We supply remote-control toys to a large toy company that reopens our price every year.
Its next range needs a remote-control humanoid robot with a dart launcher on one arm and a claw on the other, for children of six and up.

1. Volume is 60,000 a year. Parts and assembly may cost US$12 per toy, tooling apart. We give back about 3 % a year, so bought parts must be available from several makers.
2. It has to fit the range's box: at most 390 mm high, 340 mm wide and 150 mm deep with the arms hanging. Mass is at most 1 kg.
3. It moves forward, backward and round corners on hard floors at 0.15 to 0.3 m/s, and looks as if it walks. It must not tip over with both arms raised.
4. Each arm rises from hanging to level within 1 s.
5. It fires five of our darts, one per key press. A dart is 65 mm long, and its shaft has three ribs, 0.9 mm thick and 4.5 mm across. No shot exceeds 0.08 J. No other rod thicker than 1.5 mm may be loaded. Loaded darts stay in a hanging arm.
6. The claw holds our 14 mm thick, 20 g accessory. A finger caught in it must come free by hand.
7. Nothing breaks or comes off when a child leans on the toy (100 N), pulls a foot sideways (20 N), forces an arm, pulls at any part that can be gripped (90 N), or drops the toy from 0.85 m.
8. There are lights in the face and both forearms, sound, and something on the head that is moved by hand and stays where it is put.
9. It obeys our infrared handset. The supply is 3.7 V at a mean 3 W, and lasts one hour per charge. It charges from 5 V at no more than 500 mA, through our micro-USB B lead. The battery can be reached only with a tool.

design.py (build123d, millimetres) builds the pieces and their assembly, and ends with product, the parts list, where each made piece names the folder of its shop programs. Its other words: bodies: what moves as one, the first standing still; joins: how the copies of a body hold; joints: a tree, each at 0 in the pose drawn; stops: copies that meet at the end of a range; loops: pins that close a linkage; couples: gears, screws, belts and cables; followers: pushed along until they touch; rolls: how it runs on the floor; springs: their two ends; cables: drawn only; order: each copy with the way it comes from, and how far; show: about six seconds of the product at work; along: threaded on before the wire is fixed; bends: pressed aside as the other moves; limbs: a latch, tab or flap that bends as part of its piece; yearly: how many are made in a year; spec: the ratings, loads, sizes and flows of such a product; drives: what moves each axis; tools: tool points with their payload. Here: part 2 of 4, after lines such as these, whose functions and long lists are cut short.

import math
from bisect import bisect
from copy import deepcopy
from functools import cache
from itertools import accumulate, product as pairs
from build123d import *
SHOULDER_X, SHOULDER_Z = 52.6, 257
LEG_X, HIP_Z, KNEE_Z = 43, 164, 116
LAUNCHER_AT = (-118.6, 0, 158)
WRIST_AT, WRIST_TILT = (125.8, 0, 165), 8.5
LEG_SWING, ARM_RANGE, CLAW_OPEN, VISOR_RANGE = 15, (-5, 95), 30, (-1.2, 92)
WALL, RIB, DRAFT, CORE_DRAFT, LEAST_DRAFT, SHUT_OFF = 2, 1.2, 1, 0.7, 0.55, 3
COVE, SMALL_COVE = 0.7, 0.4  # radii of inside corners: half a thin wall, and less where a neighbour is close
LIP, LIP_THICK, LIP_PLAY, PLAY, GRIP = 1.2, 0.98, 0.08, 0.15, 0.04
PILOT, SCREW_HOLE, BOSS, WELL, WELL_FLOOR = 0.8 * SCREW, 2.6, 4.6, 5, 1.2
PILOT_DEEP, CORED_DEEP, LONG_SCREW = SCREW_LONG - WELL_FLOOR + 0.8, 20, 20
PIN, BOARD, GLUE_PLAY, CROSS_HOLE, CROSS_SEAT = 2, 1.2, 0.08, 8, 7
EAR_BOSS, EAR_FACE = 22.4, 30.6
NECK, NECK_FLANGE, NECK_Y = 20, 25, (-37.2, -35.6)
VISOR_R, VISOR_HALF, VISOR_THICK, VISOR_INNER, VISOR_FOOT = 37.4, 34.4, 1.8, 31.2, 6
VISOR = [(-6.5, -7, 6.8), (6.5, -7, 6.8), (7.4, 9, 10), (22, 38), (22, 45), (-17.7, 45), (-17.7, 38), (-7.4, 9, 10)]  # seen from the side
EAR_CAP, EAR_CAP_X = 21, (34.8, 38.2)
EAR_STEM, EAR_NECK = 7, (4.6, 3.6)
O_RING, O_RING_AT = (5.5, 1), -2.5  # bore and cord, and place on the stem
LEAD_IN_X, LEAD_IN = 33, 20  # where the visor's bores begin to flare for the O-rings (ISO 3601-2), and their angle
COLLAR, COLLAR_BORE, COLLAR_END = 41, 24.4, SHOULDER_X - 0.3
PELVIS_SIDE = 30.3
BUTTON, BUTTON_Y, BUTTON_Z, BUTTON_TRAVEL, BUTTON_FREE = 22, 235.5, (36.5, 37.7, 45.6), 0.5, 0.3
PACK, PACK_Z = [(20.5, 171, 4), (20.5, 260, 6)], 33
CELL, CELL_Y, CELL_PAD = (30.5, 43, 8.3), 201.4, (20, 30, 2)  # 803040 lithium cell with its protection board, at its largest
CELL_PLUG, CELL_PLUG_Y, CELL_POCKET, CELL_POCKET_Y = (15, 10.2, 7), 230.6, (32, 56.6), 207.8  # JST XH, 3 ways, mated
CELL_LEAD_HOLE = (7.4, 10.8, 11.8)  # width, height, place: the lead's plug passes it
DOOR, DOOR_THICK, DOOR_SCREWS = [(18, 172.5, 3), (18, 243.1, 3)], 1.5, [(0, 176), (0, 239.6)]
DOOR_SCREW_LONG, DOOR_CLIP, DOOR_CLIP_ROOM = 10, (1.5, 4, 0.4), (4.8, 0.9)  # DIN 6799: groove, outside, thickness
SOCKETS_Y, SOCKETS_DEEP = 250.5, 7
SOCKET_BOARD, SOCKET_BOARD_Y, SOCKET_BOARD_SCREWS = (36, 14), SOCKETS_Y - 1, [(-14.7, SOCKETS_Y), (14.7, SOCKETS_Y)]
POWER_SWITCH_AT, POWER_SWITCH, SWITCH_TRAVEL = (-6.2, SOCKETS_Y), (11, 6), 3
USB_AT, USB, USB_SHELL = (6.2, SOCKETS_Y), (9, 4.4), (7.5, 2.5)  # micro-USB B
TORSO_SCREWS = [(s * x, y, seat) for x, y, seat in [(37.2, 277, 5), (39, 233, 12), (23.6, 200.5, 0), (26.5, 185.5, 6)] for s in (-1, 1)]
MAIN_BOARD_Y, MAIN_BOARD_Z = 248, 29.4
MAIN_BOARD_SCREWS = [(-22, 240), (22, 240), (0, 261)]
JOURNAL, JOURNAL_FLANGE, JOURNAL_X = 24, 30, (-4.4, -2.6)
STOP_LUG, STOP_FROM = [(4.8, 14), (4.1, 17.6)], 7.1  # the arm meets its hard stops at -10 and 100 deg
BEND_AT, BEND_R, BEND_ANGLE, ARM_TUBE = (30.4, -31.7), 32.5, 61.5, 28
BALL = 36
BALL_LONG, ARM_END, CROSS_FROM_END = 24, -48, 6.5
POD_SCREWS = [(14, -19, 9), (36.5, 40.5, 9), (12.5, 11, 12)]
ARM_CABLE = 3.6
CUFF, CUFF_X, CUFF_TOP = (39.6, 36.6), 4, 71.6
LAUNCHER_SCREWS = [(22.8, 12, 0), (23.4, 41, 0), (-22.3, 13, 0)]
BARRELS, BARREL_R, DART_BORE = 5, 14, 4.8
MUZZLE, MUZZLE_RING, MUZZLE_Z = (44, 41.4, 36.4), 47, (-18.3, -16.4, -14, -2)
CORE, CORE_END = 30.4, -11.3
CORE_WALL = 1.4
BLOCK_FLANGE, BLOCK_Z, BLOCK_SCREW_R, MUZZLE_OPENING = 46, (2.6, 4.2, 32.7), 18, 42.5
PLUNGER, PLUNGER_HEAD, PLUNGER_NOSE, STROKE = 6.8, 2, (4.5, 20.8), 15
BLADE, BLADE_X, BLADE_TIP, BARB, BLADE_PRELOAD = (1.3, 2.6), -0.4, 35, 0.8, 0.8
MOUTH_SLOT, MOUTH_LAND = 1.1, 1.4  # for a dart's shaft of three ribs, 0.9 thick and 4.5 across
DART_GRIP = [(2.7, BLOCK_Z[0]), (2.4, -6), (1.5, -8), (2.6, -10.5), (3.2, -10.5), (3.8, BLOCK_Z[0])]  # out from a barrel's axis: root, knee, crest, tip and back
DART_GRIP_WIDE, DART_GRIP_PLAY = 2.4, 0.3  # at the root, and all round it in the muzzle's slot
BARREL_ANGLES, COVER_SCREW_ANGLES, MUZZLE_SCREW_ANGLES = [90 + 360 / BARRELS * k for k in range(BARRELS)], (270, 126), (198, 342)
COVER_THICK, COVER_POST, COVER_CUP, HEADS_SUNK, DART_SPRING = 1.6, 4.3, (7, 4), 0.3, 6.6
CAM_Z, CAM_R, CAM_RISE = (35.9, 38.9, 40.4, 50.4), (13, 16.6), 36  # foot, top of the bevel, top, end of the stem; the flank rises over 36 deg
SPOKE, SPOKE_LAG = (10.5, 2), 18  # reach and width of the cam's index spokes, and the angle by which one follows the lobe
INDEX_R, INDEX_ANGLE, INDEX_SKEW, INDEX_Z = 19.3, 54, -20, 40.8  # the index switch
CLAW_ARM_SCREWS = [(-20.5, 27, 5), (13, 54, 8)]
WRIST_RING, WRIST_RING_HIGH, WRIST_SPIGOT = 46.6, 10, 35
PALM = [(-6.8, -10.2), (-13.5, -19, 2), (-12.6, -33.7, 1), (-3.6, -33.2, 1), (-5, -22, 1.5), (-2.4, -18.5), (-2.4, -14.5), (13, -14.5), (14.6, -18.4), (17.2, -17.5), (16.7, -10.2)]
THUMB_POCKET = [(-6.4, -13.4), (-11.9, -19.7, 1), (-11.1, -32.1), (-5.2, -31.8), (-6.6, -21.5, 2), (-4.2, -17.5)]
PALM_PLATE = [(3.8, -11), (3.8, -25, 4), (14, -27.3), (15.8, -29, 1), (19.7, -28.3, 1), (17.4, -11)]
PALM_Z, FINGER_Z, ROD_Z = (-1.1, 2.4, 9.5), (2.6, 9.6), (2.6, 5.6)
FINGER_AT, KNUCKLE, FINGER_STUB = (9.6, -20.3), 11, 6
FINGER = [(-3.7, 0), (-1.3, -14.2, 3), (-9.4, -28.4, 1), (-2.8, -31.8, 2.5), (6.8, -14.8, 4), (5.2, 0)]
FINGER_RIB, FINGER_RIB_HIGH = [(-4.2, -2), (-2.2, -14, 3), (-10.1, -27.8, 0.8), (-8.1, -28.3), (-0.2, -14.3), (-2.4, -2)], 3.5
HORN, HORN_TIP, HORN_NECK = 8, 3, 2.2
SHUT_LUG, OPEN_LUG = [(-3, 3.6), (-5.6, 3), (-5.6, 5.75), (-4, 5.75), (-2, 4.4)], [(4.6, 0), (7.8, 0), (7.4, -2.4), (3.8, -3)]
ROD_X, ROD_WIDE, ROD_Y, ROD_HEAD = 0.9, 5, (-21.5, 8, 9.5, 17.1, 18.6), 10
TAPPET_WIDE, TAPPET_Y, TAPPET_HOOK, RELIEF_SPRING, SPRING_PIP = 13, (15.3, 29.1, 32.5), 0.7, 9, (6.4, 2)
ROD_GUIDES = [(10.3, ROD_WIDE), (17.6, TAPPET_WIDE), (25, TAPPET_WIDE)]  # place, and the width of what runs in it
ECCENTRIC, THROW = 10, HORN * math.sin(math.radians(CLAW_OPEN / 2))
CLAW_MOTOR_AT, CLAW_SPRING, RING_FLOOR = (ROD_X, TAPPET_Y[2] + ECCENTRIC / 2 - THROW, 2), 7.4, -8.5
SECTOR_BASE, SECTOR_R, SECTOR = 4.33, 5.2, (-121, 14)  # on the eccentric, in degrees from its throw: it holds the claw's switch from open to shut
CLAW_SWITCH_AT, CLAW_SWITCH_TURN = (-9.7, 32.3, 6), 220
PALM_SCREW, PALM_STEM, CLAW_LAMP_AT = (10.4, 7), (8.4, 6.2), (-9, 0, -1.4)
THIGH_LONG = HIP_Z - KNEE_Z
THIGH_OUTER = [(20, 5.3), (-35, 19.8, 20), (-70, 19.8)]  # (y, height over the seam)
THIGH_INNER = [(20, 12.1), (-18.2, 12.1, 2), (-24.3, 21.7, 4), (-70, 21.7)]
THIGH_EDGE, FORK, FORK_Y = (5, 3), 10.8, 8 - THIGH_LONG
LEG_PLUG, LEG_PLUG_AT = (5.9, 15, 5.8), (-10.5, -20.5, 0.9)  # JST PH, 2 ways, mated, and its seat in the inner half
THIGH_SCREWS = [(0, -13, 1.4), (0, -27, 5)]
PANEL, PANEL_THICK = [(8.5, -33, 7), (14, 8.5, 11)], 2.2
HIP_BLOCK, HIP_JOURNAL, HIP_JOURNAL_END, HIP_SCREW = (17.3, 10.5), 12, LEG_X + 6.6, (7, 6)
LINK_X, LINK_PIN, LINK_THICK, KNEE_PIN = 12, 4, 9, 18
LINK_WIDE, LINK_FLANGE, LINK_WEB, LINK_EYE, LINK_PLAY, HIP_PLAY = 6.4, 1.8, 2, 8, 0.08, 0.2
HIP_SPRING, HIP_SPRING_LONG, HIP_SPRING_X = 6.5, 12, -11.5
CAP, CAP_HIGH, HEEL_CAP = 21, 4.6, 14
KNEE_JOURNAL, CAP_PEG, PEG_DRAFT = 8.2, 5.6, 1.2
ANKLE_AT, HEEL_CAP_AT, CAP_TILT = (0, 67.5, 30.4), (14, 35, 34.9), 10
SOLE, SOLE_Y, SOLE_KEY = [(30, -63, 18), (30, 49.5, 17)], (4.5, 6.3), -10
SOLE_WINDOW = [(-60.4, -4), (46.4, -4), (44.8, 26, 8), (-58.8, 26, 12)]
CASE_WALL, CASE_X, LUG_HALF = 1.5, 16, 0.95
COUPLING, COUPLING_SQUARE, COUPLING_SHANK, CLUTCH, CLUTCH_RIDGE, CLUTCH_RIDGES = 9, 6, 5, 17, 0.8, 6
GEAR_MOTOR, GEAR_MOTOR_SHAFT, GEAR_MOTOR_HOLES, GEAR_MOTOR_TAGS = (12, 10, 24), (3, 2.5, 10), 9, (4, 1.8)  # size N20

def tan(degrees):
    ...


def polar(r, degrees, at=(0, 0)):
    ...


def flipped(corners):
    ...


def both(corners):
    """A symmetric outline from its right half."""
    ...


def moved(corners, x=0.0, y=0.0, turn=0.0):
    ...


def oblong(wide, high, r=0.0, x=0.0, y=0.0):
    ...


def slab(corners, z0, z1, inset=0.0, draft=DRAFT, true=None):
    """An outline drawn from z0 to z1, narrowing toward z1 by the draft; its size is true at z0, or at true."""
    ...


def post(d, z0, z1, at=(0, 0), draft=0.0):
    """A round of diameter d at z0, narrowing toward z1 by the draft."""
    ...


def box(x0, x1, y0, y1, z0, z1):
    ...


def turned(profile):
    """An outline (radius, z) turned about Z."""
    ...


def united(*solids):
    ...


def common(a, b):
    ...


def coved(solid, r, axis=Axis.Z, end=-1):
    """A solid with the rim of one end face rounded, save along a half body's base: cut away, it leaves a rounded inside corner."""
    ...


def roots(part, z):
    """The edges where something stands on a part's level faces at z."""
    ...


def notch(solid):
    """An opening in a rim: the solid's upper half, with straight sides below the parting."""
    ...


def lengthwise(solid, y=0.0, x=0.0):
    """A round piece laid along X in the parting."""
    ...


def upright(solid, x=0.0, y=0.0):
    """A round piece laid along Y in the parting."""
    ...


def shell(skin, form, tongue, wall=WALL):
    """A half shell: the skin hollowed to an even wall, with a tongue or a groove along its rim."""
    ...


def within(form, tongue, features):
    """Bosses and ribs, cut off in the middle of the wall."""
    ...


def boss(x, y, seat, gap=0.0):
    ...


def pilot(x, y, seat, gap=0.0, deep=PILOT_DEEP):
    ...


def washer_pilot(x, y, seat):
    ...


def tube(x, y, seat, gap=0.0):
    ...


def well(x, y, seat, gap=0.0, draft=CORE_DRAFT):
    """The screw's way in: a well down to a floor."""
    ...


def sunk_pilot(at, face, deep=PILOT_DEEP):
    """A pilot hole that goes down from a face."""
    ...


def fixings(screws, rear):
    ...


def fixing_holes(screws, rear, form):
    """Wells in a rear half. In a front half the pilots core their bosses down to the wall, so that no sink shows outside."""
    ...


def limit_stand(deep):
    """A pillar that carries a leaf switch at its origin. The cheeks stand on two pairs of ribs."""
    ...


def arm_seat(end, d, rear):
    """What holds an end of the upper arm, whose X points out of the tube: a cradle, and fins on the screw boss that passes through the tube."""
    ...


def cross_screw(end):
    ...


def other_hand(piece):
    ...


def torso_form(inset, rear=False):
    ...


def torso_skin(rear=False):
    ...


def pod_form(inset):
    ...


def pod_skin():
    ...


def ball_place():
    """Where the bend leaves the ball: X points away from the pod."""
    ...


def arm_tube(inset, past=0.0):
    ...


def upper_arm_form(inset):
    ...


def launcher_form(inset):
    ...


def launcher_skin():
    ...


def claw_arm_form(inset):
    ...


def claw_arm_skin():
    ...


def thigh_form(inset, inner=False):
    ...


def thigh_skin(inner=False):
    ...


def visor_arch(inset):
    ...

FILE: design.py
def visor_pin(side):
    """A pivot bore. Its mouth is wider than the greased O-ring, and a rounded cone squeezes the ring as it goes in."""
    r, mouth = (EAR_STEM + PLAY) / 2, EAR_CAP_X[0]
    wide = r + (mouth - LEAD_IN_X) * tan(LEAD_IN)
    return Rot(0, 90 * side, 0) * turned([(0, VISOR_INNER - 1), (r, VISOR_INNER - 1), (r, LEAD_IN_X, 1), (wide, mouth), (wide, 70), (0, 70)])


def visor_band():
    """The visor's outline from the side, drawn right across. Its edges lean 3 deg or more, for the mould to shut on."""
    return Plane.YZ * slab(VISOR, -70, 70, draft=0)


def make_visor():
    with BuildPart() as visor:
        add(common(visor_arch(0), visor_band()))
        add(common(visor_arch(VISOR_THICK), slab(oblong(2 * VISOR_INNER, 80), -9, 45, 0, CORE_DRAFT, 0)), mode=Mode.SUBTRACT)
        add([visor_pin(side) for side in (-1, 1)], mode=Mode.SUBTRACT)
    return visor.part


def make_ear_cap():
    """Its origin lies in its inner face. The halves of the head close round its neck, and its O-ring brakes the visor."""
    thick, neck, foot = EAR_CAP_X[1] - EAR_CAP_X[0], EAR_FACE + 0.2 - EAR_CAP_X[0], EAR_FACE - WALL - PLAY - EAR_CAP_X[0]
    groove = [O_RING_AT + s * 0.65 * O_RING[1] for s in (-1, 1)]
    disc = turned([(0, -1), (EAR_CAP / 2, -1), (EAR_CAP / 2, thick - 0.9, 1.2), (6.5, thick - 0.6), (6, thick), (1.5, thick + 0.2), (0, thick + 0.2)])
    with BuildPart() as cap:
        add(common(lengthwise(disc), slab(oblong(20, 40, x=10), 0, 12)))
        add([common(lengthwise(post(EAR_STEM, *ends)), box(-20, 20, -9, 9, 0, 9)) for ends in ((neck, 1), (foot, foot - 1.6))])
        add(box(foot, neck, -EAR_NECK[0] / 2, EAR_NECK[0] / 2, 0, EAR_NECK[1] / 2))
        add(slab(oblong(5, 1.8, 0.8, x=-3.3), 0, 5, draft=-DRAFT), mode=Mode.SUBTRACT)
        add(lengthwise(post(EAR_STEM + 1, *groove).cut(post(O_RING[0] + 0.1, *groove))), mode=Mode.SUBTRACT)
        mirror(about=Plane.XY)
    return cap.part


# ================================================================ torso
def torso_openings(more=0.0):
    """Bores for the pods and the neck, and windows for the hip block."""
    bores = [lengthwise(post(COLLAR_BORE + 2 * more, s * 48, s * 55), SHOULDER_Z) for s in (-1, 1)] + [upright(post(NECK + 2 * PLAY + 2 * more, 271, 279))]
    windows = [slab(oblong(8, 2 * HIP_BLOCK[1] - 0.3, x=s * 29.5, y=HIP_Z), -3, HIP_BLOCK[0] - 0.2 + more, -more, SHUT_OFF, 14) for s in (-1, 1)]
    return [notch(b) for b in bores] + windows


def case_screws():
    """Where the lugs of both shoulder gearboxes are screwed to the torso front."""
    return [(s * (CASE_X + SHOULDER_CASE["lug_z"]), SHOULDER_Z + at[1], SHOULDER_CASE["lug_half"]) for s in (-1, 1) for at, way in SHOULDER_CASE["lugs"]]


def arm_stops(way):
    """Blocks in both collars that the lugs on the pods' flanges meet: below the axis in front, above it behind."""
    blocks = [slab(oblong(4, 12, x=s * (COLLAR_END - 3.2), y=SHOULDER_Z + way * (STOP_FROM + 6)), STOP_FROM, 50, draft=-CORE_DRAFT, true=15) for s in (-1, 1)]
    return [block.cut(lengthwise(post(JOURNAL_FLANGE + 0.7, -60, 60), SHOULDER_Z)) for block in blocks]


def make_torso_front():
    screws = TORSO_SCREWS + case_screws() + [(*at, MAIN_BOARD_Z + BOARD) for at in MAIN_BOARD_SCREWS]
    with BuildPart() as torso:
        add(shell(torso_skin(), torso_form, False))
        add(within(torso_form, False, fixings(screws, False) + arm_stops(-1) + [post(BUTTON + 3, BUTTON_Z[1] + BUTTON_FREE, 50, (0, BUTTON_Y), -CORE_DRAFT)]))
        add(fixing_holes(screws, False, torso_form) + torso_openings(), mode=Mode.SUBTRACT)
        add(post(BUTTON + 0.4, BUTTON_Z[1] - 0.1, 50, (0, BUTTON_Y), CORE_DRAFT), mode=Mode.SUBTRACT)
    return torso.part


CELL_FLOOR = PACK_Z - CELL[2] - 0.75 * CELL_PAD[2]  # the door's foam pad holds the cell, and gives as it swells
CELL_RIB_Y = CELL_PLUG_Y - (CELL_PLUG[1] + RIB) / 2 - 0.3


def cell_pocket(more=0.0):
    return slab(oblong(*CELL_POCKET, 1.5, y=CELL_POCKET_Y), CELL_FLOOR - more, 45, -more, -DRAFT)


SOCKET_BOARD_Z = PACK_Z - WALL - SOCKETS_DEEP


def socket_openings():
    """For the knob of the power switch and the mouth of the charging socket, with a lead-in from inside."""
    holes, wall = [oblong(3.4 + SWITCH_TRAVEL, 3.4, 0.5, *POWER_SWITCH_AT), oblong(*[side + 2 * PLAY for side in USB_SHELL], 0.5, *USB_AT)], PACK_Z - WALL
    return [slab(hole, wall + 0.5, end, draft=draft) for hole in holes for end, draft in ((PACK_Z + 1, 0), (wall - 0.1, -35))]


def make_torso_rear():
    form = lambda inset: torso_form(inset, True)
    wall, (wide, high, x) = PACK_Z - WALL, CELL_LEAD_HOLE
    bay = slab(oblong(*CELL_POCKET, 1.5, y=CELL_POCKET_Y), CELL_FLOOR - 1.5, wall + 0.5, -1.5, -DRAFT)
    with BuildPart() as torso:
        add(shell(torso_skin(True), form, True))
        add(within(form, True, fixings(TORSO_SCREWS, True) + arm_stops(1)))
        add(coved(bay, 1.5 + SMALL_COVE, end=0))
        fillet(roots(torso.part, wall), SMALL_COVE)
        add([post(BOSS, PACK_Z - DOOR_SCREW_LONG - 1, wall + 0.5, at, -CORE_DRAFT) for at in DOOR_SCREWS] + [post(BOSS, SOCKET_BOARD_Z, wall + 0.5, at, -CORE_DRAFT) for at in SOCKET_BOARD_SCREWS])
        add([coved(cell_pocket(), SMALL_COVE, end=0), slab(oblong(wide, high, 1, x, CELL_PLUG_Y - 0.2), CELL_FLOOR - 2, CELL_FLOOR + 1, draft=0), *socket_openings()], mode=Mode.SUBTRACT)
        add(slab(oblong(CELL_PLUG[0], RIB, y=CELL_RIB_Y), CELL_FLOOR, CELL_FLOOR + 6))
        add(fixing_holes(TORSO_SCREWS, True, form) + torso_openings() + [pilot(*at, SOCKET_BOARD_Z) for at in SOCKET_BOARD_SCREWS], mode=Mode.SUBTRACT)
        add([hole for at in DOOR_SCREWS for hole in (sunk_pilot(at, PACK_Z, DOOR_SCREW_LONG - 0.5), post(DOOR_CLIP_ROOM[0], PACK_Z - DOOR_CLIP_ROOM[1], PACK_Z + 1, at))], mode=Mode.SUBTRACT)
    return torso.part


def make_battery_door():
    """Its rim enters the pocket round the plug only, so nothing hard lies over the cell."""
    rim = slab(oblong(*CELL_POCKET, 1.5), 0, -1.5).cut(slab(oblong(CELL_POCKET[0] - 3, CELL_POCKET[1] - 3, 1), 0, -2, draft=-DRAFT))
    with BuildPart() as door:
        add(slab(moved(both(DOOR), y=-CELL_POCKET_Y), 0, DOOR_THICK, draft=10))
        add(common(rim, box(-20, 20, CELL_RIB_Y - CELL_POCKET_Y, 40, -2, 0)))
        add([post(SCREW_HOLE, -1, 3, (x, y - CELL_POCKET_Y)) for x, y in DOOR_SCREWS], mode=Mode.SUBTRACT)
    return door.part


TACT_BODY, TACT_TOP = (6, 3.4), 5


def make_chest_button():
    r, (_, flange, top), foot = BUTTON / 2, [z - BUTTON_Z[0] for z in BUTTON_Z], MAIN_BOARD_Z + BOARD + TACT_TOP - BUTTON_Z[0]
    with BuildPart() as button:
        add(turned([(r - 1.6, 0), (r + 1.4, 0), (r + 1.4, flange), (r, flange), (r - 0.1, top - 2.3, 0.8), (5, top, 24), (0, top), (0, top - 1.8), (4.8, top - 1.8, 22), (r - 1.7, top - 3.5, 0.5)]))
        add(post(3.2, foot, top - 1, draft=-DRAFT))
    return button.part


# ================================================================ shoulder pods and upper arms
ARM_X = BEND_AT[0] + BEND_R
BALL_END, TUBE_END = ball_place() * Pos(-BALL_LONG, 0) * Rot(0, 0, 180), Pos(ARM_X, ARM_END) * Rot(0, 0, -90)  # X points out of the upper arm
ALL_POD_SCREWS = POD_SCREWS + [cross_screw(BALL_END)]
POD_CABLE_Y, ARM_CABLE_OFF = -7.4, 8.6


def square_at(z):
    """The width of the coupling's drafted square."""
    return COUPLING_SQUARE - 2 * (z - SHOULDER_CASE["bush"]) * tan(CORE_DRAFT)


def pod_openings(more=0.0):
    socket = square_at(SHOULDER_X + JOURNAL_X[0] - CASE_X) + 0.06 + 2 * more
    return [notch(o) for o in (ball_place() * lengthwise(post(BALL + 2 * PLAY + 2 * more, -BALL_LONG - 0.2, 4)),
                               lengthwise(slab(moved(oblong(socket, socket), turn=45), -7, 1, draft=0)), lengthwise(post(ARM_CABLE + 2 * more, -7, 1), POD_CABLE_Y))]


@cache
def pod_half(rear):
    with BuildPart() as pod:
        add(shell(pod_skin(), pod_form, rear))
        add(pod_openings(), mode=Mode.SUBTRACT)
        add(within(pod_form, rear, fixings(ALL_POD_SCREWS, rear) + arm_seat(BALL_END, BALL, rear)))
        add(fixing_holes(ALL_POD_SCREWS, rear, pod_form), mode=Mode.SUBTRACT)
    return pod.part


def make_left_pod_front():
    return pod_half(False)


def make_left_pod_rear():
    return other_hand(pod_half(True))


def make_right_pod_front():
    return other_hand(pod_half(False))


def make_right_pod_rear():
    return pod_half(True)


def upper_arm_openings(more=0.0):
    return [end * notch(lengthwise(post(ARM_CABLE + 2 * more, -3, 1), s * ARM_CABLE_OFF)) for end, s in ((BALL_END, 1), (TUBE_END, -1))]


def upper_arm_half(tongue):
    """Pod and forearm close round its two halves, and a screw boss of each passes through them."""
    with BuildPart() as arm:
        add(shell(upper_arm_form(0), upper_arm_form, tongue))
        add([post(CROSS_HOLE, 5, 25, cross_screw(end)) for end in (BALL_END, TUBE_END)] + upper_arm_openings(), mode=Mode.SUBTRACT)
    return arm.part


def make_upper_arm_grooved_half():
    return upper_arm_half(False)


def make_upper_arm_tongued_half():
    return other_hand(upper_arm_half(True))


# ================================================================ launcher
LAUNCHER_ARM_END = Pos(-SHOULDER_X - ARM_X - LAUNCHER_AT[0], SHOULDER_Z + ARM_END - LAUNCHER_AT[2]) * Rot(0, 0, -90)
ALL_LAUNCHER_SCREWS = LAUNCHER_SCREWS + [cross_screw(LAUNCHER_ARM_END)]
BARREL_SPOTS = [polar(BARREL_R, a) for a in BARREL_ANGLES]
BARREL_SEATS = [Pos(at) * Rot(0, 0, a) for at, a in zip(BARREL_SPOTS, BARREL_ANGLES)]
COVER_SCREWS, MUZZLE_SCREWS = ([polar(BLOCK_SCREW_R, a) for a in angles] for angles in (COVER_SCREW_ANGLES, MUZZLE_SCREW_ANGLES))
INDEX_AT = polar(INDEX_R, INDEX_ANGLE)
INDEX_SEAT = Pos(*INDEX_AT, INDEX_Z - BLOCK_Z[2]) * Rot(0, 0, INDEX_ANGLE + INDEX_SKEW)  # on the barrel cover
BLOCK_KEY, NOSE_CABLE_AT = 2.4, (0, -7)


def launcher_openings(more=0.0):
    arm = (Pos(SHOULDER_X + LAUNCHER_AT[0], SHOULDER_Z - LAUNCHER_AT[2]) * arm_tube(-PLAY - more)).mirror(Plane.YZ)
    return [notch(common(arm, box(-40, 40, CUFF_TOP - 4, CUFF_TOP + 2, -30, 30))), notch(upright(post(MUZZLE_OPENING + 2 * more, -2, 3)))]


def launcher_half(rear):
    key = [slab(oblong(BLOCK_KEY, 4, y=3), BLOCK_FLANGE / 2 - 1.5, 40, draft=-CORE_DRAFT)] * rear
    lip_room = [slab(oblong(1, BOSS, 0, LAUNCHER_SCREWS[2][0] - BOSS / 2, LAUNCHER_SCREWS[2][1]), -1, LIP + 0.15)]
    with BuildPart() as forearm:
        add(shell(launcher_skin(), launcher_form, rear))
        add(launcher_openings(), mode=Mode.SUBTRACT)
        add(within(launcher_form, rear, fixings(ALL_LAUNCHER_SCREWS, rear) + arm_seat(LAUNCHER_ARM_END, ARM_TUBE, rear) + key))
        add(fixing_holes(ALL_LAUNCHER_SCREWS, rear, launcher_form) + lip_room * (not rear), mode=Mode.SUBTRACT)
    return forearm.part


def make_launcher_forearm_front():
    return launcher_half(False)


def make_launcher_forearm_rear():
    return other_hand(launcher_half(True))

def mouth(at, turn):
    """Three slots for the ribs of a dart. No rod over 1.3 across gets through them to the plunger."""
    slot = oblong(DART_BORE / 2 - 0.1, MOUTH_SLOT, x=DART_BORE / 4 - 0.05)
    return united(*[slab(moved(slot, *at, turn + a), MUZZLE_Z[0] - 1, MUZZLE_Z[0] + MOUTH_LAND + 0.1, draft=0) for a in (0, 120, 240)])


def grip_way(corners, play=0.0):
    """An outline (out, z) in a barrel's seat, as wide as a dart grip. Its sides lean as steel that shuts on steel must."""
    low, high = min(z for x, z, *r in corners) - 1, BLOCK_Z[1] + 2
    sides = [(DART_GRIP_WIDE / 2 + play + (z - BLOCK_Z[0]) * tan(SHUT_OFF), z) for z in (low, high)]
    return common(Plane.XZ * slab(corners, -4, 4, draft=0), Plane.YZ * slab(sides + [(-y, z) for y, z in sides[::-1]], -6, 6, draft=0))


def dart_grip():
    """A springy tongue beside the plunger's nose. Its crest presses on a loaded dart's outer rib, so the dart stays in a hanging arm."""
    (inner, root), (back, _) = DART_GRIP[0], DART_GRIP[-1]
    return grip_way(DART_GRIP[:-1] + [(back, root, SMALL_COVE), (back + 1, root), (back + 1, root + 0.5), (inner, root + 0.5)])


def grip_window():
    """The way of the core's wedge, through the barrel's floor and down to the grip's crest."""
    root, knee, crest, top = *DART_GRIP[:3], BLOCK_Z[1] + 1
    return grip_way([root, knee, crest, (0, crest[1]), ((crest[1] - top) * tan(SHUT_OFF), top), (root[0] + (top - root[1]) * tan(SHUT_OFF), top)])


def grip_slot():
    end, top = DART_GRIP[3][1] - 2 * DART_GRIP_PLAY, BLOCK_Z[0] + 1
    return grip_way([(0, end), (DART_BORE / 2 + 2, end), (DART_BORE / 2 + 2, top), (0, top)], DART_GRIP_PLAY)


def make_muzzle():
    (tip, floor, step, ring), (top, waist, end), rim = MUZZLE_Z, [d / 2 for d in MUZZLE], BLOCK_Z[0]
    spigot = MUZZLE_OPENING / 2 - PLAY
    with BuildPart() as muzzle:
        add(turned([(0, floor), (end - 0.2, floor, 0.6), (end, step), (waist, step, 1.4), (top, ring), (MUZZLE_RING / 2 - 0.1, ring, 0.5), (MUZZLE_RING / 2, -0.1), (spigot, -0.1), (spigot - 0.1, rim),
                    (spigot - 1.2, rim), (waist - 1.4, step + 1.5), (end - 1.5, step + 1.5), (end - 1.6, floor + 1.5), (0, floor + 1.5)]))
        add([post(DART_BORE + 2.6, rim, floor + 0.5, at, -CORE_DRAFT) for at in BARREL_SPOTS] + [post(DART_BORE + 2.2, floor + 0.2, tip, at, DRAFT) for at in BARREL_SPOTS])
        add([post(BOSS, rim, step + 1, at, -CORE_DRAFT) for at in MUZZLE_SCREWS])
        add([common(post(BOSS + 0.5, step + 1.2, floor + 0.5, at, -CORE_DRAFT), post(2 * end - 1.4, floor, rim)) for at in MUZZLE_SCREWS])
        add([post(DART_BORE, tip + MOUTH_LAND, rim + 1, at, -CORE_DRAFT) for at in BARREL_SPOTS] + [sunk_pilot(at, rim) for at in MUZZLE_SCREWS], mode=Mode.SUBTRACT)
        add([mouth(at, turn) for at, turn in zip(BARREL_SPOTS, BARREL_ANGLES)], mode=Mode.SUBTRACT)
        add([seat * grip_slot() for seat in BARREL_SEATS], mode=Mode.SUBTRACT)
    return muzzle.part


def flutes(inset):
    return [post(DART_BORE + 2.8 + 2 * inset, BLOCK_Z[1] + 1, CORE_END - 1, at, -CORE_DRAFT) for at in BARREL_SPOTS]


def fluted(inset):
    """The inside of the dark core, which is fluted for the muzzle's five tubes."""
    return post(CORE - 2 * inset, BLOCK_Z[1] + 0.9, CORE_END + inset, draft=DRAFT).cut(*flutes(inset))


def nose_section(z0, z1, play=0.0):
    """The T section of a plunger's nose, its stem toward the cam. It drops home one way round only, its flat side to the dart grip."""
    r, half = PLUNGER_NOSE[0] / 2 + play, BLADE[0] / 2 + play
    return common(post(2 * r, z0, z1), united(box(-half, half, -3, 3, z0, z1), box(-3, 0, -half, half, z0, z1)))


def make_barrel_block():
    (under, floor, top), posts, hollow = BLOCK_Z, COVER_SCREWS + [INDEX_AT], fluted(CORE_WALL).solid()
    with BuildPart() as block:
        add([post(BLOCK_FLANGE, under, floor), post(CORE, floor - 0.5, CORE_END, draft=DRAFT)])
        add([post(PLUNGER + 3, top, floor - 0.5, at, -LEAST_DRAFT) for at in BARREL_SPOTS] + [post(COVER_POST, top, floor - 0.5, at, -CORE_DRAFT) for at in posts])
        fillet(roots(block.part, floor), COVE)
        fillet(roots(block.part, under), SMALL_COVE)
        add([common(flute, box(-30, 30, -30, 30, -30, under)) for flute in flutes(0)], mode=Mode.SUBTRACT)
        add(hollow.fillet(COVE, [edge for edge in hollow.edges() if edge.bounding_box().min.Z < 0 and edge.geom_type != GeomType.LINE]), mode=Mode.SUBTRACT)
        add(post(BOSS, CORE_END + PILOT_DEEP + 1.2, CORE_END + 1, draft=-DRAFT))
        fillet(roots(block.part, CORE_END + CORE_WALL), COVE)
        add([coved(post(PLUNGER + 0.2, floor, top + 1, at, -LEAST_DRAFT), SMALL_COVE, end=0) for at in BARREL_SPOTS] + [sunk_pilot(at, top, CORED_DEEP) for at in posts] + [pilot(0, 0, CORE_END)], mode=Mode.SUBTRACT)
        add([seat * nose_section(under - 0.01, floor + 1, 0.12) for seat in BARREL_SEATS], mode=Mode.SUBTRACT)
        add([seat * dart_grip() for seat in BARREL_SEATS])
        add([seat * grip_window() for seat in BARREL_SEATS], mode=Mode.SUBTRACT)
        add([post(SCREW_HOLE, under - 1, floor + 1, at) for at in MUZZLE_SCREWS], mode=Mode.SUBTRACT)
        add([post(3, CORE_END - 1, CORE_END + 2, NOSE_CABLE_AT), slab(oblong(BLOCK_KEY + 0.3, 4, y=BLOCK_FLANGE / 2 + 0.3), under - 1, floor + 1, draft=0)], mode=Mode.SUBTRACT)
    return block.part


def make_barrel_cover():
    """Its two cups find their posts before the blades reach their slots, and its pillar carries the index switch."""
    ledge, (cup, deep), bore = BARREL_R + BLADE_X - BLADE[0] / 2 + BLADE_PRELOAD, COVER_CUP, COVER_POST / 2 + 0.08
    slot = oblong(7, BLADE[1] + 0.2, x=ledge + 3.5)
    with BuildPart() as cover:
        Cylinder(BARREL_R + 5.2, COVER_THICK, align=(Align.CENTER, Align.CENTER, Align.MIN))
        add([Pos(at) * turned([(0, COVER_THICK), (cup / 2, COVER_THICK), (cup / 2, 0), (cup / 2 - 0.05, -deep), (bore + 0.35, -deep), (bore + 0.05, 0.6 - deep), (bore, 0), (0, 0)]) for at in COVER_SCREWS])
        add([INDEX_SEAT * feature for feature in limit_stand(INDEX_Z - BLOCK_Z[2])])
        add([slab(moved(slot, turn=a), -1, 3, draft=0) for a in BARREL_ANGLES] + [post(SCREW_HOLE, -1, 12, at) for at in COVER_SCREWS + [INDEX_AT]], mode=Mode.SUBTRACT)
        with Locations((0, 0, COVER_THICK)), GridLocations(GEAR_MOTOR_HOLES, 0, 2, 1):
            CounterBoreHole(0.9, 1.75, HEADS_SUNK)
        Hole(2.05)
    return cover.part


BARB_Y = BLOCK_Z[2] + COVER_THICK + 0.1 - STROKE - BLOCK_Z[1]
PLUNGER_END = STROKE + 0.4


def make_plunger():
    """Y points up the barrel and X away from the cam. Head and nose guide it, and a dart's shaft pushes on the nose. The blade's tapered tip stands above the free spring.
    Cocked, the blade is bent against the cover's ledge, so the barb catches whatever the play; the cam bends it further to let go."""
    (nose, long), thick, wide = PLUNGER_NOSE, BLADE[0] / 2, BLADE[1] / 2
    shoulder, tip, face = BLOCK_Z[2] - BLOCK_Z[1] - PLUNGER_END, BLADE_TIP - BLOCK_Z[1], BLADE_PRELOAD - thick + 0.1
    blade = [(-thick, shoulder), (thick, shoulder), (thick, BARB_Y + 1), (face + 1, BARB_Y + 3.6), (face + 1, tip), (face + 0.4, tip), (face, tip - 0.7),
             (face, BARB_Y + 3.6), (-thick - BARB, BARB_Y + 0.4), (-thick - BARB, BARB_Y), (-thick, BARB_Y)]
    taper = Plane.YZ * slab([(shoulder, -wide), (tip - 0.7, -wide), (tip, 0.5 - wide), (tip, wide - 0.5), (tip - 0.7, wide), (shoulder, wide)], -4, 4, draft=0)
    point = turned([(0, -long), (nose / 2 - 0.4, -long), (nose / 2, 0.4 - long), (nose / 2, 0), (0, 0)])
    with BuildPart() as plunger:
        add([upright(coved(post(PLUNGER, 0, PLUNGER_HEAD), SMALL_COVE + 0.1, end=0)), Rot(-90, 0, 0) * common(nose_section(-long, 0), point)])
        add(box(BLADE_X - thick, BLADE_X + thick, 1, shoulder, -wide - 0.5, wide + 0.5))
        add(common(slab(moved(blade, BLADE_X), -2, 2, draft=0), taper))
    return plunger.part


def flatted(d, z0, z1):
    """The gear motor's D shaft, with its flat toward -X."""
    return common(post(d, z0, z1), box(d / 2 - GEAR_MOTOR_SHAFT[1] + GEAR_MOTOR_SHAFT[0] - d, 5, -5, 5, z0, z1))


def make_release_cam():
    """It turns anticlockwise, and its spiral flank lifts a blade at 21 deg. A blade that is cocked under it rides past the bevel. The stem ends under the upper arm.
    A spoke lets the index switch go when the lobe is 17 deg past a barrel, and the flank meets the next blade 22 deg later."""
    (low, lift), (foot, bevel, top, stem), (reach, wide) = CAM_R, (z - CAM_Z[0] for z in CAM_Z), SPOKE
    shaft = BLOCK_Z[2] + GEAR_MOTOR_SHAFT[2] + 0.3 - CAM_Z[0]
    with BuildPart() as cam:
        with BuildSketch(Plane.XY.offset(top)):
            with BuildLine():
                ThreePointArc(polar(low, CAM_RISE), polar((low + lift) / 2, CAM_RISE / 2), (lift, 0))
                Polyline((lift, 0), polar(lift, -5), (0, -4), (-2, 3.4), polar(low, CAM_RISE))
            make_face()
        extrude(amount=-top, taper=CORE_DRAFT)
        add(post(8.8, top, foot, draft=CORE_DRAFT))
        add(turned([(0, foot), (lift - bevel, foot), (lift + top - bevel, top), (0, top)]), mode=Mode.INTERSECT)
        add([post(5.6, top, shaft + 1.2, draft=DRAFT), post(3.4, shaft + 1.2, stem, draft=DRAFT)])
        add([slab(moved(oblong(reach - 1, wide, 0.6, (reach + 1) / 2), turn=360 / BARRELS * k - SPOKE_LAG), top, shaft + 1.2) for k in range(BARRELS)])
        add(flatted(GEAR_MOTOR_SHAFT[0] - GRIP, -1, shaft), mode=Mode.SUBTRACT)
    return cam.part


# ================================================================ claw
WRIST = Rot(0, 0, -WRIST_TILT)
CLAW_ARM_END = Pos(SHOULDER_X - WRIST_AT[0], SHOULDER_Z - WRIST_AT[2]) * TUBE_END
ALL_CLAW_ARM_SCREWS = CLAW_ARM_SCREWS + [cross_screw(CLAW_ARM_END), (*moved([PALM_SCREW], turn=-WRIST_TILT)[0], 0, -PALM_Z[0])]
HORN_AT = polar(HORN, 180 - CLAW_OPEN / 2, FINGER_AT)
ROD_MIDDLE = sum(ROD_Z) / 2
CLAW_MOTOR_SEAT, CLAW_SWITCH_SEAT = Pos(CLAW_MOTOR_AT) * Rot(0, 0, 90), Pos(CLAW_SWITCH_AT) * Rot(0, 0, CLAW_SWITCH_TURN)


def claw_arm_openings(more=0.0):
    arm = Pos(SHOULDER_X - WRIST_AT[0], SHOULDER_Z - WRIST_AT[2]) * arm_tube(-PLAY - more, 0.4)
    return [notch(arm), notch(WRIST * upright(post(WRIST_SPIGOT + 2 * PLAY + 2 * more, -2, 3)))]


def rod_guides(rear):
    """Forks in the rear half, in which push rod and tappet lie, and keepers over them in the front half. The tappet's are notched for its spring."""
    guides = []
    for y, wide in ROD_GUIDES:
        if rear:
            side = [(wide / 2 + 0.1, ROD_Z[0] - 0.1), (wide / 2 + 0.15, ROD_Z[1] - 0.6), (wide / 2 + 0.5, ROD_Z[1] + 0.1)]
            guide = slab(oblong(wide + 3, RIB - 0.2, y=y), ROD_Z[1], -40, draft=-CORE_DRAFT).cut(Plane.XZ * slab(both(side), 0, -40, draft=0))
        else:
            guide = slab(oblong(wide, RIB - 0.2, y=y), ROD_Z[1] + 0.1, 40, draft=-CORE_DRAFT)
        guides.append(Pos(ROD_X, 0) * (guide.cut(Pos(0, 0, ROD_MIDDLE) * upright(post(RELIEF_SPRING + 0.6, 0, 40))) if wide > RELIEF_SPRING else guide))
    return guides


def claw_motor_room():
    """A flared pocket for the gear motor, a trough under its end cap for bearing and tags, and a slot for its leads."""
    (wide, high, long), floor = GEAR_MOTOR, -GEAR_MOTOR[2] - GEAR_MOTOR_TAGS[1] - 0.7
    pocket = [slab(oblong(wide + 0.1, high + 0.1), -long - 0.05, 0, 0, -LEAST_DRAFT), slab(oblong(wide + 0.5, high + 0.5), -5.8, -4.9, 0, -25)]
    return [CLAW_MOTOR_SEAT * room for room in (*pocket, slab(oblong(wide - 1, 6), floor, -long, draft=0), slab(oblong(6, 8, y=high / 2 - 1), floor, 0, draft=-CORE_DRAFT))]


def claw_arm_half(rear):
    wide, high, long = GEAR_MOTOR
    if rear:  # a sleeve for the gear motor, and a pillar for the switch
        inside = [CLAW_MOTOR_SEAT * slab(oblong(wide + 3.2, high + 3.2, 1), -5, -40, draft=-LEAST_DRAFT), *[CLAW_SWITCH_SEAT * feature for feature in limit_stand(40)]]
        rooms = claw_motor_room() + [CLAW_SWITCH_SEAT * sunk_pilot((0, 0), 0, CORED_DEEP)]
    else:  # a bearing for the motor's shaft
        inside = [post(5.6, ECCENTRIC_Z[2] + 0.3, 40, CLAW_MOTOR_AT, -CORE_DRAFT)]
        rooms = [post(GEAR_MOTOR_SHAFT[0] + 0.15, ECCENTRIC_Z[2], 24, CLAW_MOTOR_AT, CORE_DRAFT), post(4.4, ECCENTRIC_Z[2], ECCENTRIC_Z[2] + 1.4, CLAW_MOTOR_AT, 35)]
    placed = lambda features: [WRIST * (feature.mirror(Plane.XY) if rear else feature) for feature in features]
    with BuildPart() as forearm:
        add(shell(claw_arm_skin(), claw_arm_form, rear))
        add(claw_arm_openings(), mode=Mode.SUBTRACT)
        add(within(claw_arm_form, rear, fixings(ALL_CLAW_ARM_SCREWS, rear) + arm_seat(CLAW_ARM_END, ARM_TUBE, rear) + placed(inside + rod_guides(rear))))
        add(fixing_holes(ALL_CLAW_ARM_SCREWS, rear, claw_arm_form) + placed(rooms), mode=Mode.SUBTRACT)
    return forearm.part


def make_claw_forearm_front():
    return claw_arm_half(False)


def make_claw_forearm_rear():
    return other_hand(claw_arm_half(True))


def make_wrist_ring():
    r, low, spigot = WRIST_RING / 2, -WRIST_RING_HIGH, WRIST_SPIGOT / 2
    with BuildPart() as ring:
        add(turned([(0, low), (r - 1.4, low, 1.2), (r - 0.1, low + 2.6, 3), (r, low / 2), (r - 0.1, -2.4, 3), (r - 1.1, -0.1), (r - 2.5, -0.1), (r - 2.7, RING_FLOOR, COVE), (spigot + 0.15, RING_FLOOR, COVE),
                    (spigot, 2.2), (spigot - 1.2, 2.2), (spigot - 1.35, RING_FLOOR, COVE), (0, RING_FLOOR)]))
        add([slab(moved(oblong(4.2, RIB, x=spigot + 1.5), turn=a), -0.6, RING_FLOOR - 0.5, draft=-CORE_DRAFT) for a in range(15, 360, 60)])
        add(post(BOSS, CLAW_LAMP_AT[2], RING_FLOOR - 0.5, CLAW_LAMP_AT, -DRAFT))
        fillet(roots(ring.part, RING_FLOOR), COVE)
        add(sunk_pilot(CLAW_LAMP_AT, CLAW_LAMP_AT[2]), mode=Mode.SUBTRACT)
        add(slab(oblong(ROD_WIDE + 0.25, ROD_Z[1] - ROD_Z[0] + 0.25, 0, ROD_X, -ROD_MIDDLE), low - 1, RING_FLOOR + 1, draft=0), mode=Mode.SUBTRACT)
        add(slab(oblong(PALM_STEM[0] + 0.2, PALM_STEM[1] - PALM_Z[0] + 0.2, 0, PALM_SCREW[0], -(PALM_STEM[1] + PALM_Z[0]) / 2), low - 1, RING_FLOOR + 1, draft=0), mode=Mode.SUBTRACT)
    return ring.part


def rod_way(more=0.0):
    return slab(oblong(ROD_WIDE + 0.3, 6, 0, ROD_X, -11.6), -3, ROD_Z[1] + 0.15 + more, -more, SHUT_OFF + 0.5, ROD_Z[1])


def make_claw_base():
    """Its stem is a channel round the forearm's screw boss. A web behind the push rod ties the thumb to the plate."""
    (back, plate, front), (x, y), (wide, high), root = PALM_Z, PALM_SCREW, PALM_STEM, PALM[0][1]
    stem = slab([(x + i * wide / 2, end) for i, end in ((-1, root - 1), (1, root - 1), (1, y + 3.6), (-1, y + 3.6))], back, high, draft=CORE_DRAFT)
    with BuildPart() as base:
        add(slab(PALM, back, front, true=2))
        add(post(KNUCKLE + 0.6, plate, front + 1, FINGER_AT, -DRAFT), mode=Mode.SUBTRACT)
        add([slab(PALM_PLATE, back, plate), slab(oblong(9, 5, 0, ROD_X, -16.5), back, plate)])
        add(stem.cut(slab(oblong(BOSS + 0.4, 30, 0, x, root + 15), -back, high + 1, draft=-CORE_DRAFT)))
        add([slab(THUMB_POCKET, back - 1, front - 1.8, true=2), rod_way()], mode=Mode.SUBTRACT)
        add([post(FINGER_STUB + 0.15, back - 1, plate + 1, FINGER_AT, -CORE_DRAFT), post(SCREW_HOLE, -2, 2, PALM_SCREW)], mode=Mode.SUBTRACT)
    return base.part


def make_claw_finger():
    """Its origin lies on its pivot. Two lugs meet the palm just past each end of its swing, and a squeeze between them is taken by the tappet's spring."""
    (back, front), horn = FINGER_Z, 180 - CLAW_OPEN / 2
    with BuildPart() as finger:
        add([slab(FINGER, back, front, draft=3), post(KNUCKLE, back, front, draft=3)])
        fillet(finger.faces().sort_by(Axis.Z)[-1].edges(), 1)
        add(slab(FINGER_RIB, back, back + FINGER_RIB_HIGH, draft=3))
        add(slab(FINGER, back - 1, front - 1.5, 1.5, 3, back).cut(post(KNUCKLE - 1, back - 2, front, draft=-DRAFT)), mode=Mode.SUBTRACT)
        add([post(FINGER_STUB - 0.1, PALM_Z[0] - 0.2, back, draft=-CORE_DRAFT), post(HORN_TIP, *ROD_Z, polar(HORN, horn))])
        add(slab(moved(oblong(HORN - 4.5, HORN_NECK, x=(HORN + 4.5) / 2), turn=horn), *ROD_Z, draft=0))
        add([slab(SHUT_LUG, ROD_Z[1] + 0.3, front - 1), slab(moved(OPEN_LUG, turn=-13.3), back, front - 1)])
        add(washer_pilot(0, 0, PALM_Z[0] - 0.2), mode=Mode.SUBTRACT)
    return finger.part


def make_push_rod():
    low, seat, collar, neck, top = ROD_Y
    (r, head, pip), jaw = (wide / 2 for wide in (ROD_WIDE, ROD_HEAD, SPRING_PIP[0])), HORN_TIP / 2 + PLAY
    side = [(r, seat), (r + 2.2, seat), (r + 2.2, collar), (r, collar), (r, neck), (head, neck), (head, top - 0.3), (head - 0.3, top), (pip, top), (pip - 0.4, top + SPRING_PIP[1])]
    with BuildPart() as rod:
        with BuildSketch():
            Polygon((r, low), *side, *flipped(side), (-r, low), align=None)
            with Locations((1.4 - r, HORN_AT[1])):
                Rectangle(ROD_WIDE, 2 * jaw, align=(Align.MIN, Align.CENTER), mode=Mode.SUBTRACT)
        extrude(amount=ROD_Z[1] - ROD_Z[0])
    return rod.part


def make_tappet():
    """Its hooks snap under the push rod's head and hold the relief spring at 9 N. A finger that is held or squeezed shut lets it slide on the rod, against 17 N at most."""
    (low, seat, top), outer, inner, pip = TAPPET_Y, TAPPET_WIDE / 2, ROD_HEAD / 2 + 0.1, SPRING_PIP[0] / 2
    hook = ROD_HEAD / 2 - TAPPET_HOOK
    side = [(outer, top, 1.5), (outer, low), (inner + 0.2, low), (hook, ROD_Y[3] - 0.3), (hook, ROD_Y[3]), (inner, ROD_Y[3]), (inner, seat, 0.4), (pip, seat), (pip - 0.4, seat - SPRING_PIP[1])]
    with BuildPart() as tappet:
        add(slab(both(side), 0, ROD_Z[1] - ROD_Z[0], draft=0))
    return tappet.part


ECCENTRIC_Z = (2.8, 5.8, 9.3)


def make_eccentric():
    """The switch's leaf rides on its hub, climbs a ramp onto the sector, and drops off its end. The chamfer pushes the tappet back as it goes on."""
    foot, top, hub = (z - ECCENTRIC_Z[0] for z in ECCENTRIC_Z)
    ramp = math.degrees(math.acos(SECTOR_BASE / SECTOR_R))
    with BuildPart() as eccentric:
        add(post(ECCENTRIC, foot, top, (THROW, 0)))
        chamfer(eccentric.edges().sort_by(Axis.Z)[0], 0.5)
        with BuildSketch(Plane.XY.offset(top)):
            with BuildLine():
                rim = CenterArc((0, 0), SECTOR_R, SECTOR[0], SECTOR[1] - SECTOR[0])
                base = CenterArc((0, 0), SECTOR_BASE, SECTOR[1], 360 - SECTOR[1] + SECTOR[0] - ramp)
                Line(rim @ 1, base @ 0)
                Line(base @ 1, rim @ 0)
            make_face()
        extrude(amount=hub - top, taper=LEAST_DRAFT)
        add(flatted(GEAR_MOTOR_SHAFT[0] - GRIP, -1, hub + 1), mode=Mode.SUBTRACT)
    return eccentric.part


# ================================================================ hips and thighs
HIP_END = LEG_X - THIGH_INNER[0][1] - 0.15
HIP_WALL, HIP_CABLE_X, LINK_END = 1.8, -3, LEG_X + LINK_THICK / 2 + 0.1
HIP_BORE, HIP_SLOT_FROM, HIP_ROD_END = 7.6, LEG_X - 5, LINK_END + 1.9
HIP_SPRING_AXIS = HIP_END - 0.4  # the spring lies past its middle in the block, and stays there while the thigh goes on
HIP_SPRING_FLOOR = HIP_SPRING_AXIS - HIP_SPRING / 2 - 0.1
HIP_JOINTS = [(HIP_SCREW[0], s * HIP_SCREW[1], 0) for s in (1, -1)]


def hip_form(inset):
    return slab(oblong(2 * HIP_BLOCK[0], 2 * HIP_BLOCK[1], 3), -inset, HIP_END - 1.2 * inset, inset, CORE_DRAFT, 0)


def spring_pocket(floor, face, more=0.0, true=None):
    return slab(oblong(HIP_SPRING + 1, HIP_SPRING_LONG, 0, HIP_SPRING_X), floor - more, face, -more, -CORE_DRAFT, true)


def back_well(at, z0, z1=55, more=0.0):
    """Cores a boss out from behind."""
    return post(WELL - 0.6 + 2 * more, z0 - more, z1, at, -CORE_DRAFT)


def hip_cable_way(more=0.0):
    return notch(upright(post(6 + 2 * more, -12, 12), HIP_CABLE_X))


def make_hip_block_half():
    """Two of these, one upside down, make the hip block. The journal carries both walls of the thigh.
    A short lead for the foot is laid in each half before they are joined: its plug passes the journal's bore, and it leaves by the slot."""
    through, threaded = HIP_JOINTS
    keys = [slab(oblong(*size, 0, *at), -1.5, HIP_END - 1, draft=-CORE_DRAFT) for size, at in (((3, RIB), (-15, -5)), ((3, RIB), (15, -3)), ((RIB, 3), (-9, -8)))]
    with BuildPart() as block:
        add(hip_form(0))
        add([slab(oblong(1.5, 2 * HIP_BLOCK[1] + 2.6, 0, x), 0, PELVIS_SIDE - WALL - 0.3, draft=CORE_DRAFT, true=15) for x in (-9, 11)])
        add(hip_form(HIP_WALL), mode=Mode.SUBTRACT)
        inside = [tube(*through), boss(*threaded), slab(oblong(3.8, 3, 0, threaded[0], threaded[1] - 2.6), 0, 12, draft=-CORE_DRAFT), post(WELL + 2.6, 9, 50, threaded, -CORE_DRAFT), slab(oblong(HIP_SPRING + 3, HIP_SPRING_LONG + 3, 1, HIP_SPRING_X), HIP_SPRING_FLOOR - RIB, 40, draft=-CORE_DRAFT)]
        inside += [post(d, HIP_END - 8, 40, at, -CORE_DRAFT) for d, at in ((HIP_JOURNAL - 1, (0, 0)), (LINK_PIN + 4.4, (LINK_X, 0)))] + [slab(oblong(1.6, 24), HIP_END - 8, 40, draft=-CORE_DRAFT)]
        add([common(feature, hip_form(0.9)) for feature in inside])
        add([common(key, united(hip_form(HIP_WALL + 0.1), common(hip_form(0.9), box(-30, 30, -30, 30, 0, 40)))) for key in keys])
        add(post(HIP_JOURNAL, HIP_END, HIP_JOURNAL_END, draft=CORE_DRAFT))
        add([post(HIP_BORE, HIP_SLOT_FROM, end, draft=-CORE_DRAFT) for end in (HIP_END - 9, 55)] + [slab(oblong(6, 3, x=-5), HIP_SLOT_FROM, 55, draft=-CORE_DRAFT)], mode=Mode.SUBTRACT)
        add([post(LINK_PIN + 0.05, HIP_END + 0.1, HIP_END - 9, (LINK_X, 0), -CORE_DRAFT), spring_pocket(HIP_SPRING_FLOOR, 35), hip_cable_way()], mode=Mode.SUBTRACT)
        add([well(*through), pilot(*threaded), back_well(threaded, 10.3)], mode=Mode.SUBTRACT)
    return block.part


KNEE_AT = (0, -THIGH_LONG)


def thigh_height(y, profile=THIGH_OUTER):
    (y0, z0, *_), (y1, z1, *_) = profile[:2]
    return z0 + (z1 - z0) * (y - y0) / (y1 - y0)


def fork_gap(more=0.0):
    return slab(oblong(60, 40, y=FORK_Y - 20), -3, FORK + more, -more, SHUT_OFF, FORK)


def peg(at, seat, deep, high, d=CAP_PEG):
    """The tapered peg of a cap, true in size at its seat; it is set in solvent."""
    return post(d - 2 * deep * tan(CORE_DRAFT), seat - deep, seat + high, at[:2], -CORE_DRAFT)


def cap_socket(at, seat, deep=3):
    return peg(at, seat, deep, 3, CAP_PEG + GLUE_PLAY)


def make_thigh_outer():
    bore = HIP_JOURNAL - 2 * (LEG_X + 3.4 - HIP_END) * tan(CORE_DRAFT) + HIP_PLAY
    socket = united(post(HIP_JOURNAL + 2.8, 3.4, 30, draft=-CORE_DRAFT), slab(oblong(1.4, 26), 3.4, 30, draft=-CORE_DRAFT)).cut(post(bore, 3.3, 31, draft=CORE_DRAFT))
    keepers = [slab(oblong(RIB, 8, 0, s * LEG_PLUG_AT[0], LEG_PLUG_AT[1]), LEG_PLUG[2] - LEG_PLUG_AT[2] + 0.1, 30, draft=-CORE_DRAFT) for s in (-1, 1)]
    with BuildPart() as thigh:
        add(shell(thigh_skin(), thigh_form, True))
        add(fork_gap(), mode=Mode.SUBTRACT)
        add(post(CAP + 0.4, THIGH_OUTER[-1][1], THIGH_OUTER[-1][1] - 1.8, KNEE_AT, -DRAFT))
        add(within(thigh_form, True, fixings(THIGH_SCREWS, True) + keepers + [socket, post(KNEE_JOURNAL, 0, 30, KNEE_AT, -CORE_DRAFT)]))
        add([well(*s, draft=PEG_DRAFT) for s in THIGH_SCREWS], mode=Mode.SUBTRACT)
        add([post(BOSS + 0.1, -0.1, 30, KNEE_AT, -PEG_DRAFT), cap_socket(KNEE_AT, THIGH_OUTER[-1][1])], mode=Mode.SUBTRACT)
    return thigh.part


THIGH_SPRING_FLOOR = LEG_X - HIP_SPRING_AXIS - HIP_SPRING / 2 - 0.1


@cache
def thigh_inner():
    form, face = (lambda inset: thigh_form(inset, True)), THIGH_INNER[0][1]
    end = LEG_SWING - math.degrees(0.22 / LINK_X)
    with BuildSketch(Plane.XY.offset(face - 3)) as slot:  # its ends stop the leg
        SlotArc(Edge.make_three_point_arc(*[polar(LINK_X, a) for a in (-end, 0, end)]), LINK_PIN + 0.4)
    inside = [post(HIP_JOURNAL + 3, 6.5, 30, draft=-CORE_DRAFT), post(KNEE_JOURNAL, 0, 30, KNEE_AT, -CORE_DRAFT), post(BOSS, 0, -3, KNEE_AT, DRAFT),
              slab(oblong(HIP_SPRING + 5, HIP_SPRING_LONG + 3, 1, HIP_SPRING_X + 0.75), THIGH_SPRING_FLOOR - RIB, 30, draft=-DRAFT)]
    (wide, long, high), (x, y, seat) = LEG_PLUG, LEG_PLUG_AT
    cradle = slab(oblong(1, long + 2.6, 0, x, y), seat - 1.5, 30, draft=-CORE_DRAFT).fuse(*[slab(oblong(wide + 2.6, 1, 0, x, y + end), seat - 3, 30, draft=-CORE_DRAFT) for end in (-long / 3, long / 3)])
    inside.append(cradle.cut(slab(oblong(wide + 0.2, long + 0.2, 0, x, y), seat, -5, draft=-3)))
    mouth = slab(oblong(HIP_SPRING + 1, HIP_SPRING_LONG, 0, HIP_SPRING_X), face - 0.4, face + 0.1, -0.05, -45)
    with BuildPart() as thigh:
        add(shell(thigh_skin(True), form, False))
        add(fork_gap(), mode=Mode.SUBTRACT)
        add(within(form, False, fixings(THIGH_SCREWS, False) + inside))
        add(fixing_holes(THIGH_SCREWS, False, form) + [back_well(KNEE_AT, 2), cap_socket(KNEE_AT, THIGH_INNER[-1][1])], mode=Mode.SUBTRACT)
        add([post(HIP_JOURNAL + HIP_PLAY, face + 0.1, 0, draft=-CORE_DRAFT), spring_pocket(THIGH_SPRING_FLOOR, face - 0.4, 0.05, true=face - 0.4), mouth], mode=Mode.SUBTRACT)
        extrude(slot.sketch, 4, mode=Mode.SUBTRACT)
    return thigh.part


def make_right_thigh_inner():
    return thigh_inner()


def make_left_thigh_inner():
    return other_hand(thigh_inner())


def panel_place():
    slope = math.degrees(math.atan(thigh_height(1) - thigh_height(0)))
    return Pos(0, 0, thigh_height(0) + 0.05) * Rot(slope, 0, 0)


def make_thigh_panel():
    with BuildPart() as panel:
        add([panel_place() * slab(both(PANEL), 0, 0.7, draft=16), panel_place() * slab(both(PANEL), 0.7, PANEL_THICK, 0.7 * tan(16), 48)])
        add([common(post(WELL - GLUE_PLAY, WELL_FLOOR - seat, 30, (x, y), -PEG_DRAFT), box(-9, 9, -50, 9, thigh_height(y) - 2.8, 30).cut(panel_place() * box(-20, 20, -60, 20, 1, 40))) for x, y, seat in THIGH_SCREWS])
        add([post(3.8, 0, 30, s) for s in THIGH_SCREWS], mode=Mode.SUBTRACT)  # a driver reaches the thigh's screws
    return panel.part


def make_leg_link():
    """An H section between two long eyes."""
    hub, half = THIGH_INNER[0][1] - WALL - 0.1, LINK_THICK / 2
    eyes = [((0, 0), -half), ((0, 0), hub), (KNEE_AT, -half), (KNEE_AT, half)]
    with BuildPart() as link:
        add([slab(oblong(LINK_WIDE, THIGH_LONG, y=-THIGH_LONG / 2), 0, side * half) for side in (-1, 1)])
        add([slab(oblong(LINK_WIDE - 2 * LINK_FLANGE, THIGH_LONG - LINK_EYE, 1, y=-THIGH_LONG / 2), side * LINK_WEB / 2, side * LINK_THICK, draft=-DRAFT) for side in (-1, 1)], mode=Mode.SUBTRACT)
        add([post(LINK_EYE, 0, end, at, DRAFT) for at, end in eyes])
        add([post(LINK_PIN + LINK_PLAY, 0, end, at, -LEAST_DRAFT) for at, end in eyes] + [post(LINK_PIN + 0.8, end, end - math.copysign(1, end), at, 45) for at, end in eyes], mode=Mode.SUBTRACT)
    return link.part


def joint_cap(d, high, tilt):
    """A dished silver cap on a hollow peg; its rim lies on a seat that is tilted to the peg."""
    r = d / 2
    inside = [(0, high - 2.3), (r - 3.6, high - 2.1), (r - 1.6, 0)] if high > 3 else [(0, 0)]
    with BuildPart() as cap:
        add(Rot(-tilt, 0, 0) * turned([*inside, (r, 0), (r - 0.1 * high, 0.35 * high, 0.2 * high), (r - 0.6 * high, high, 0.15 * high), (r / 2, high), (r / 2 - 0.2 * high, 0.83 * high), (0, 0.83 * high)]))
        add(peg((0, 0), 0, 2.6, 0.66 * high if high > 3 else 0.7))
        chamfer(cap.faces().sort_by(Axis.Z)[0].edges(), 0.3)
        add(post(CAP_PEG - 2.6, -3, max(high - 2.8, -0.3), draft=DRAFT), mode=Mode.SUBTRACT)
    return cap.part


def make_knee_cap():
    return joint_cap(CAP, CAP_HIGH, 0)


def make_ankle_cap():
    return joint_cap(CAP, CAP_HIGH, CAP_TILT)


def make_heel_cap():
    return joint_cap(HEEL_CAP, 1.8, CAP_TILT)


# ================================================================ shins and feet
KNEE_SLOT = LINK_THICK / 2 + 0.25

def shin_openings(more=0.0):
    """The window for the sole, and the slot in the knee for the link and the motor's leads."""
    window = Plane.XZ * slab(SOLE_WINDOW, 0, -SOLE_Y[0] - 1, -more, 0)
    return [window, slab([(-11 - more, KNEE_Z - 4.5 - more), (22, KNEE_Z - 4.5 - more), (22, 140), (-11 - more, 140)], -3, KNEE_SLOT + more, 0, SHUT_OFF, KNEE_SLOT)]
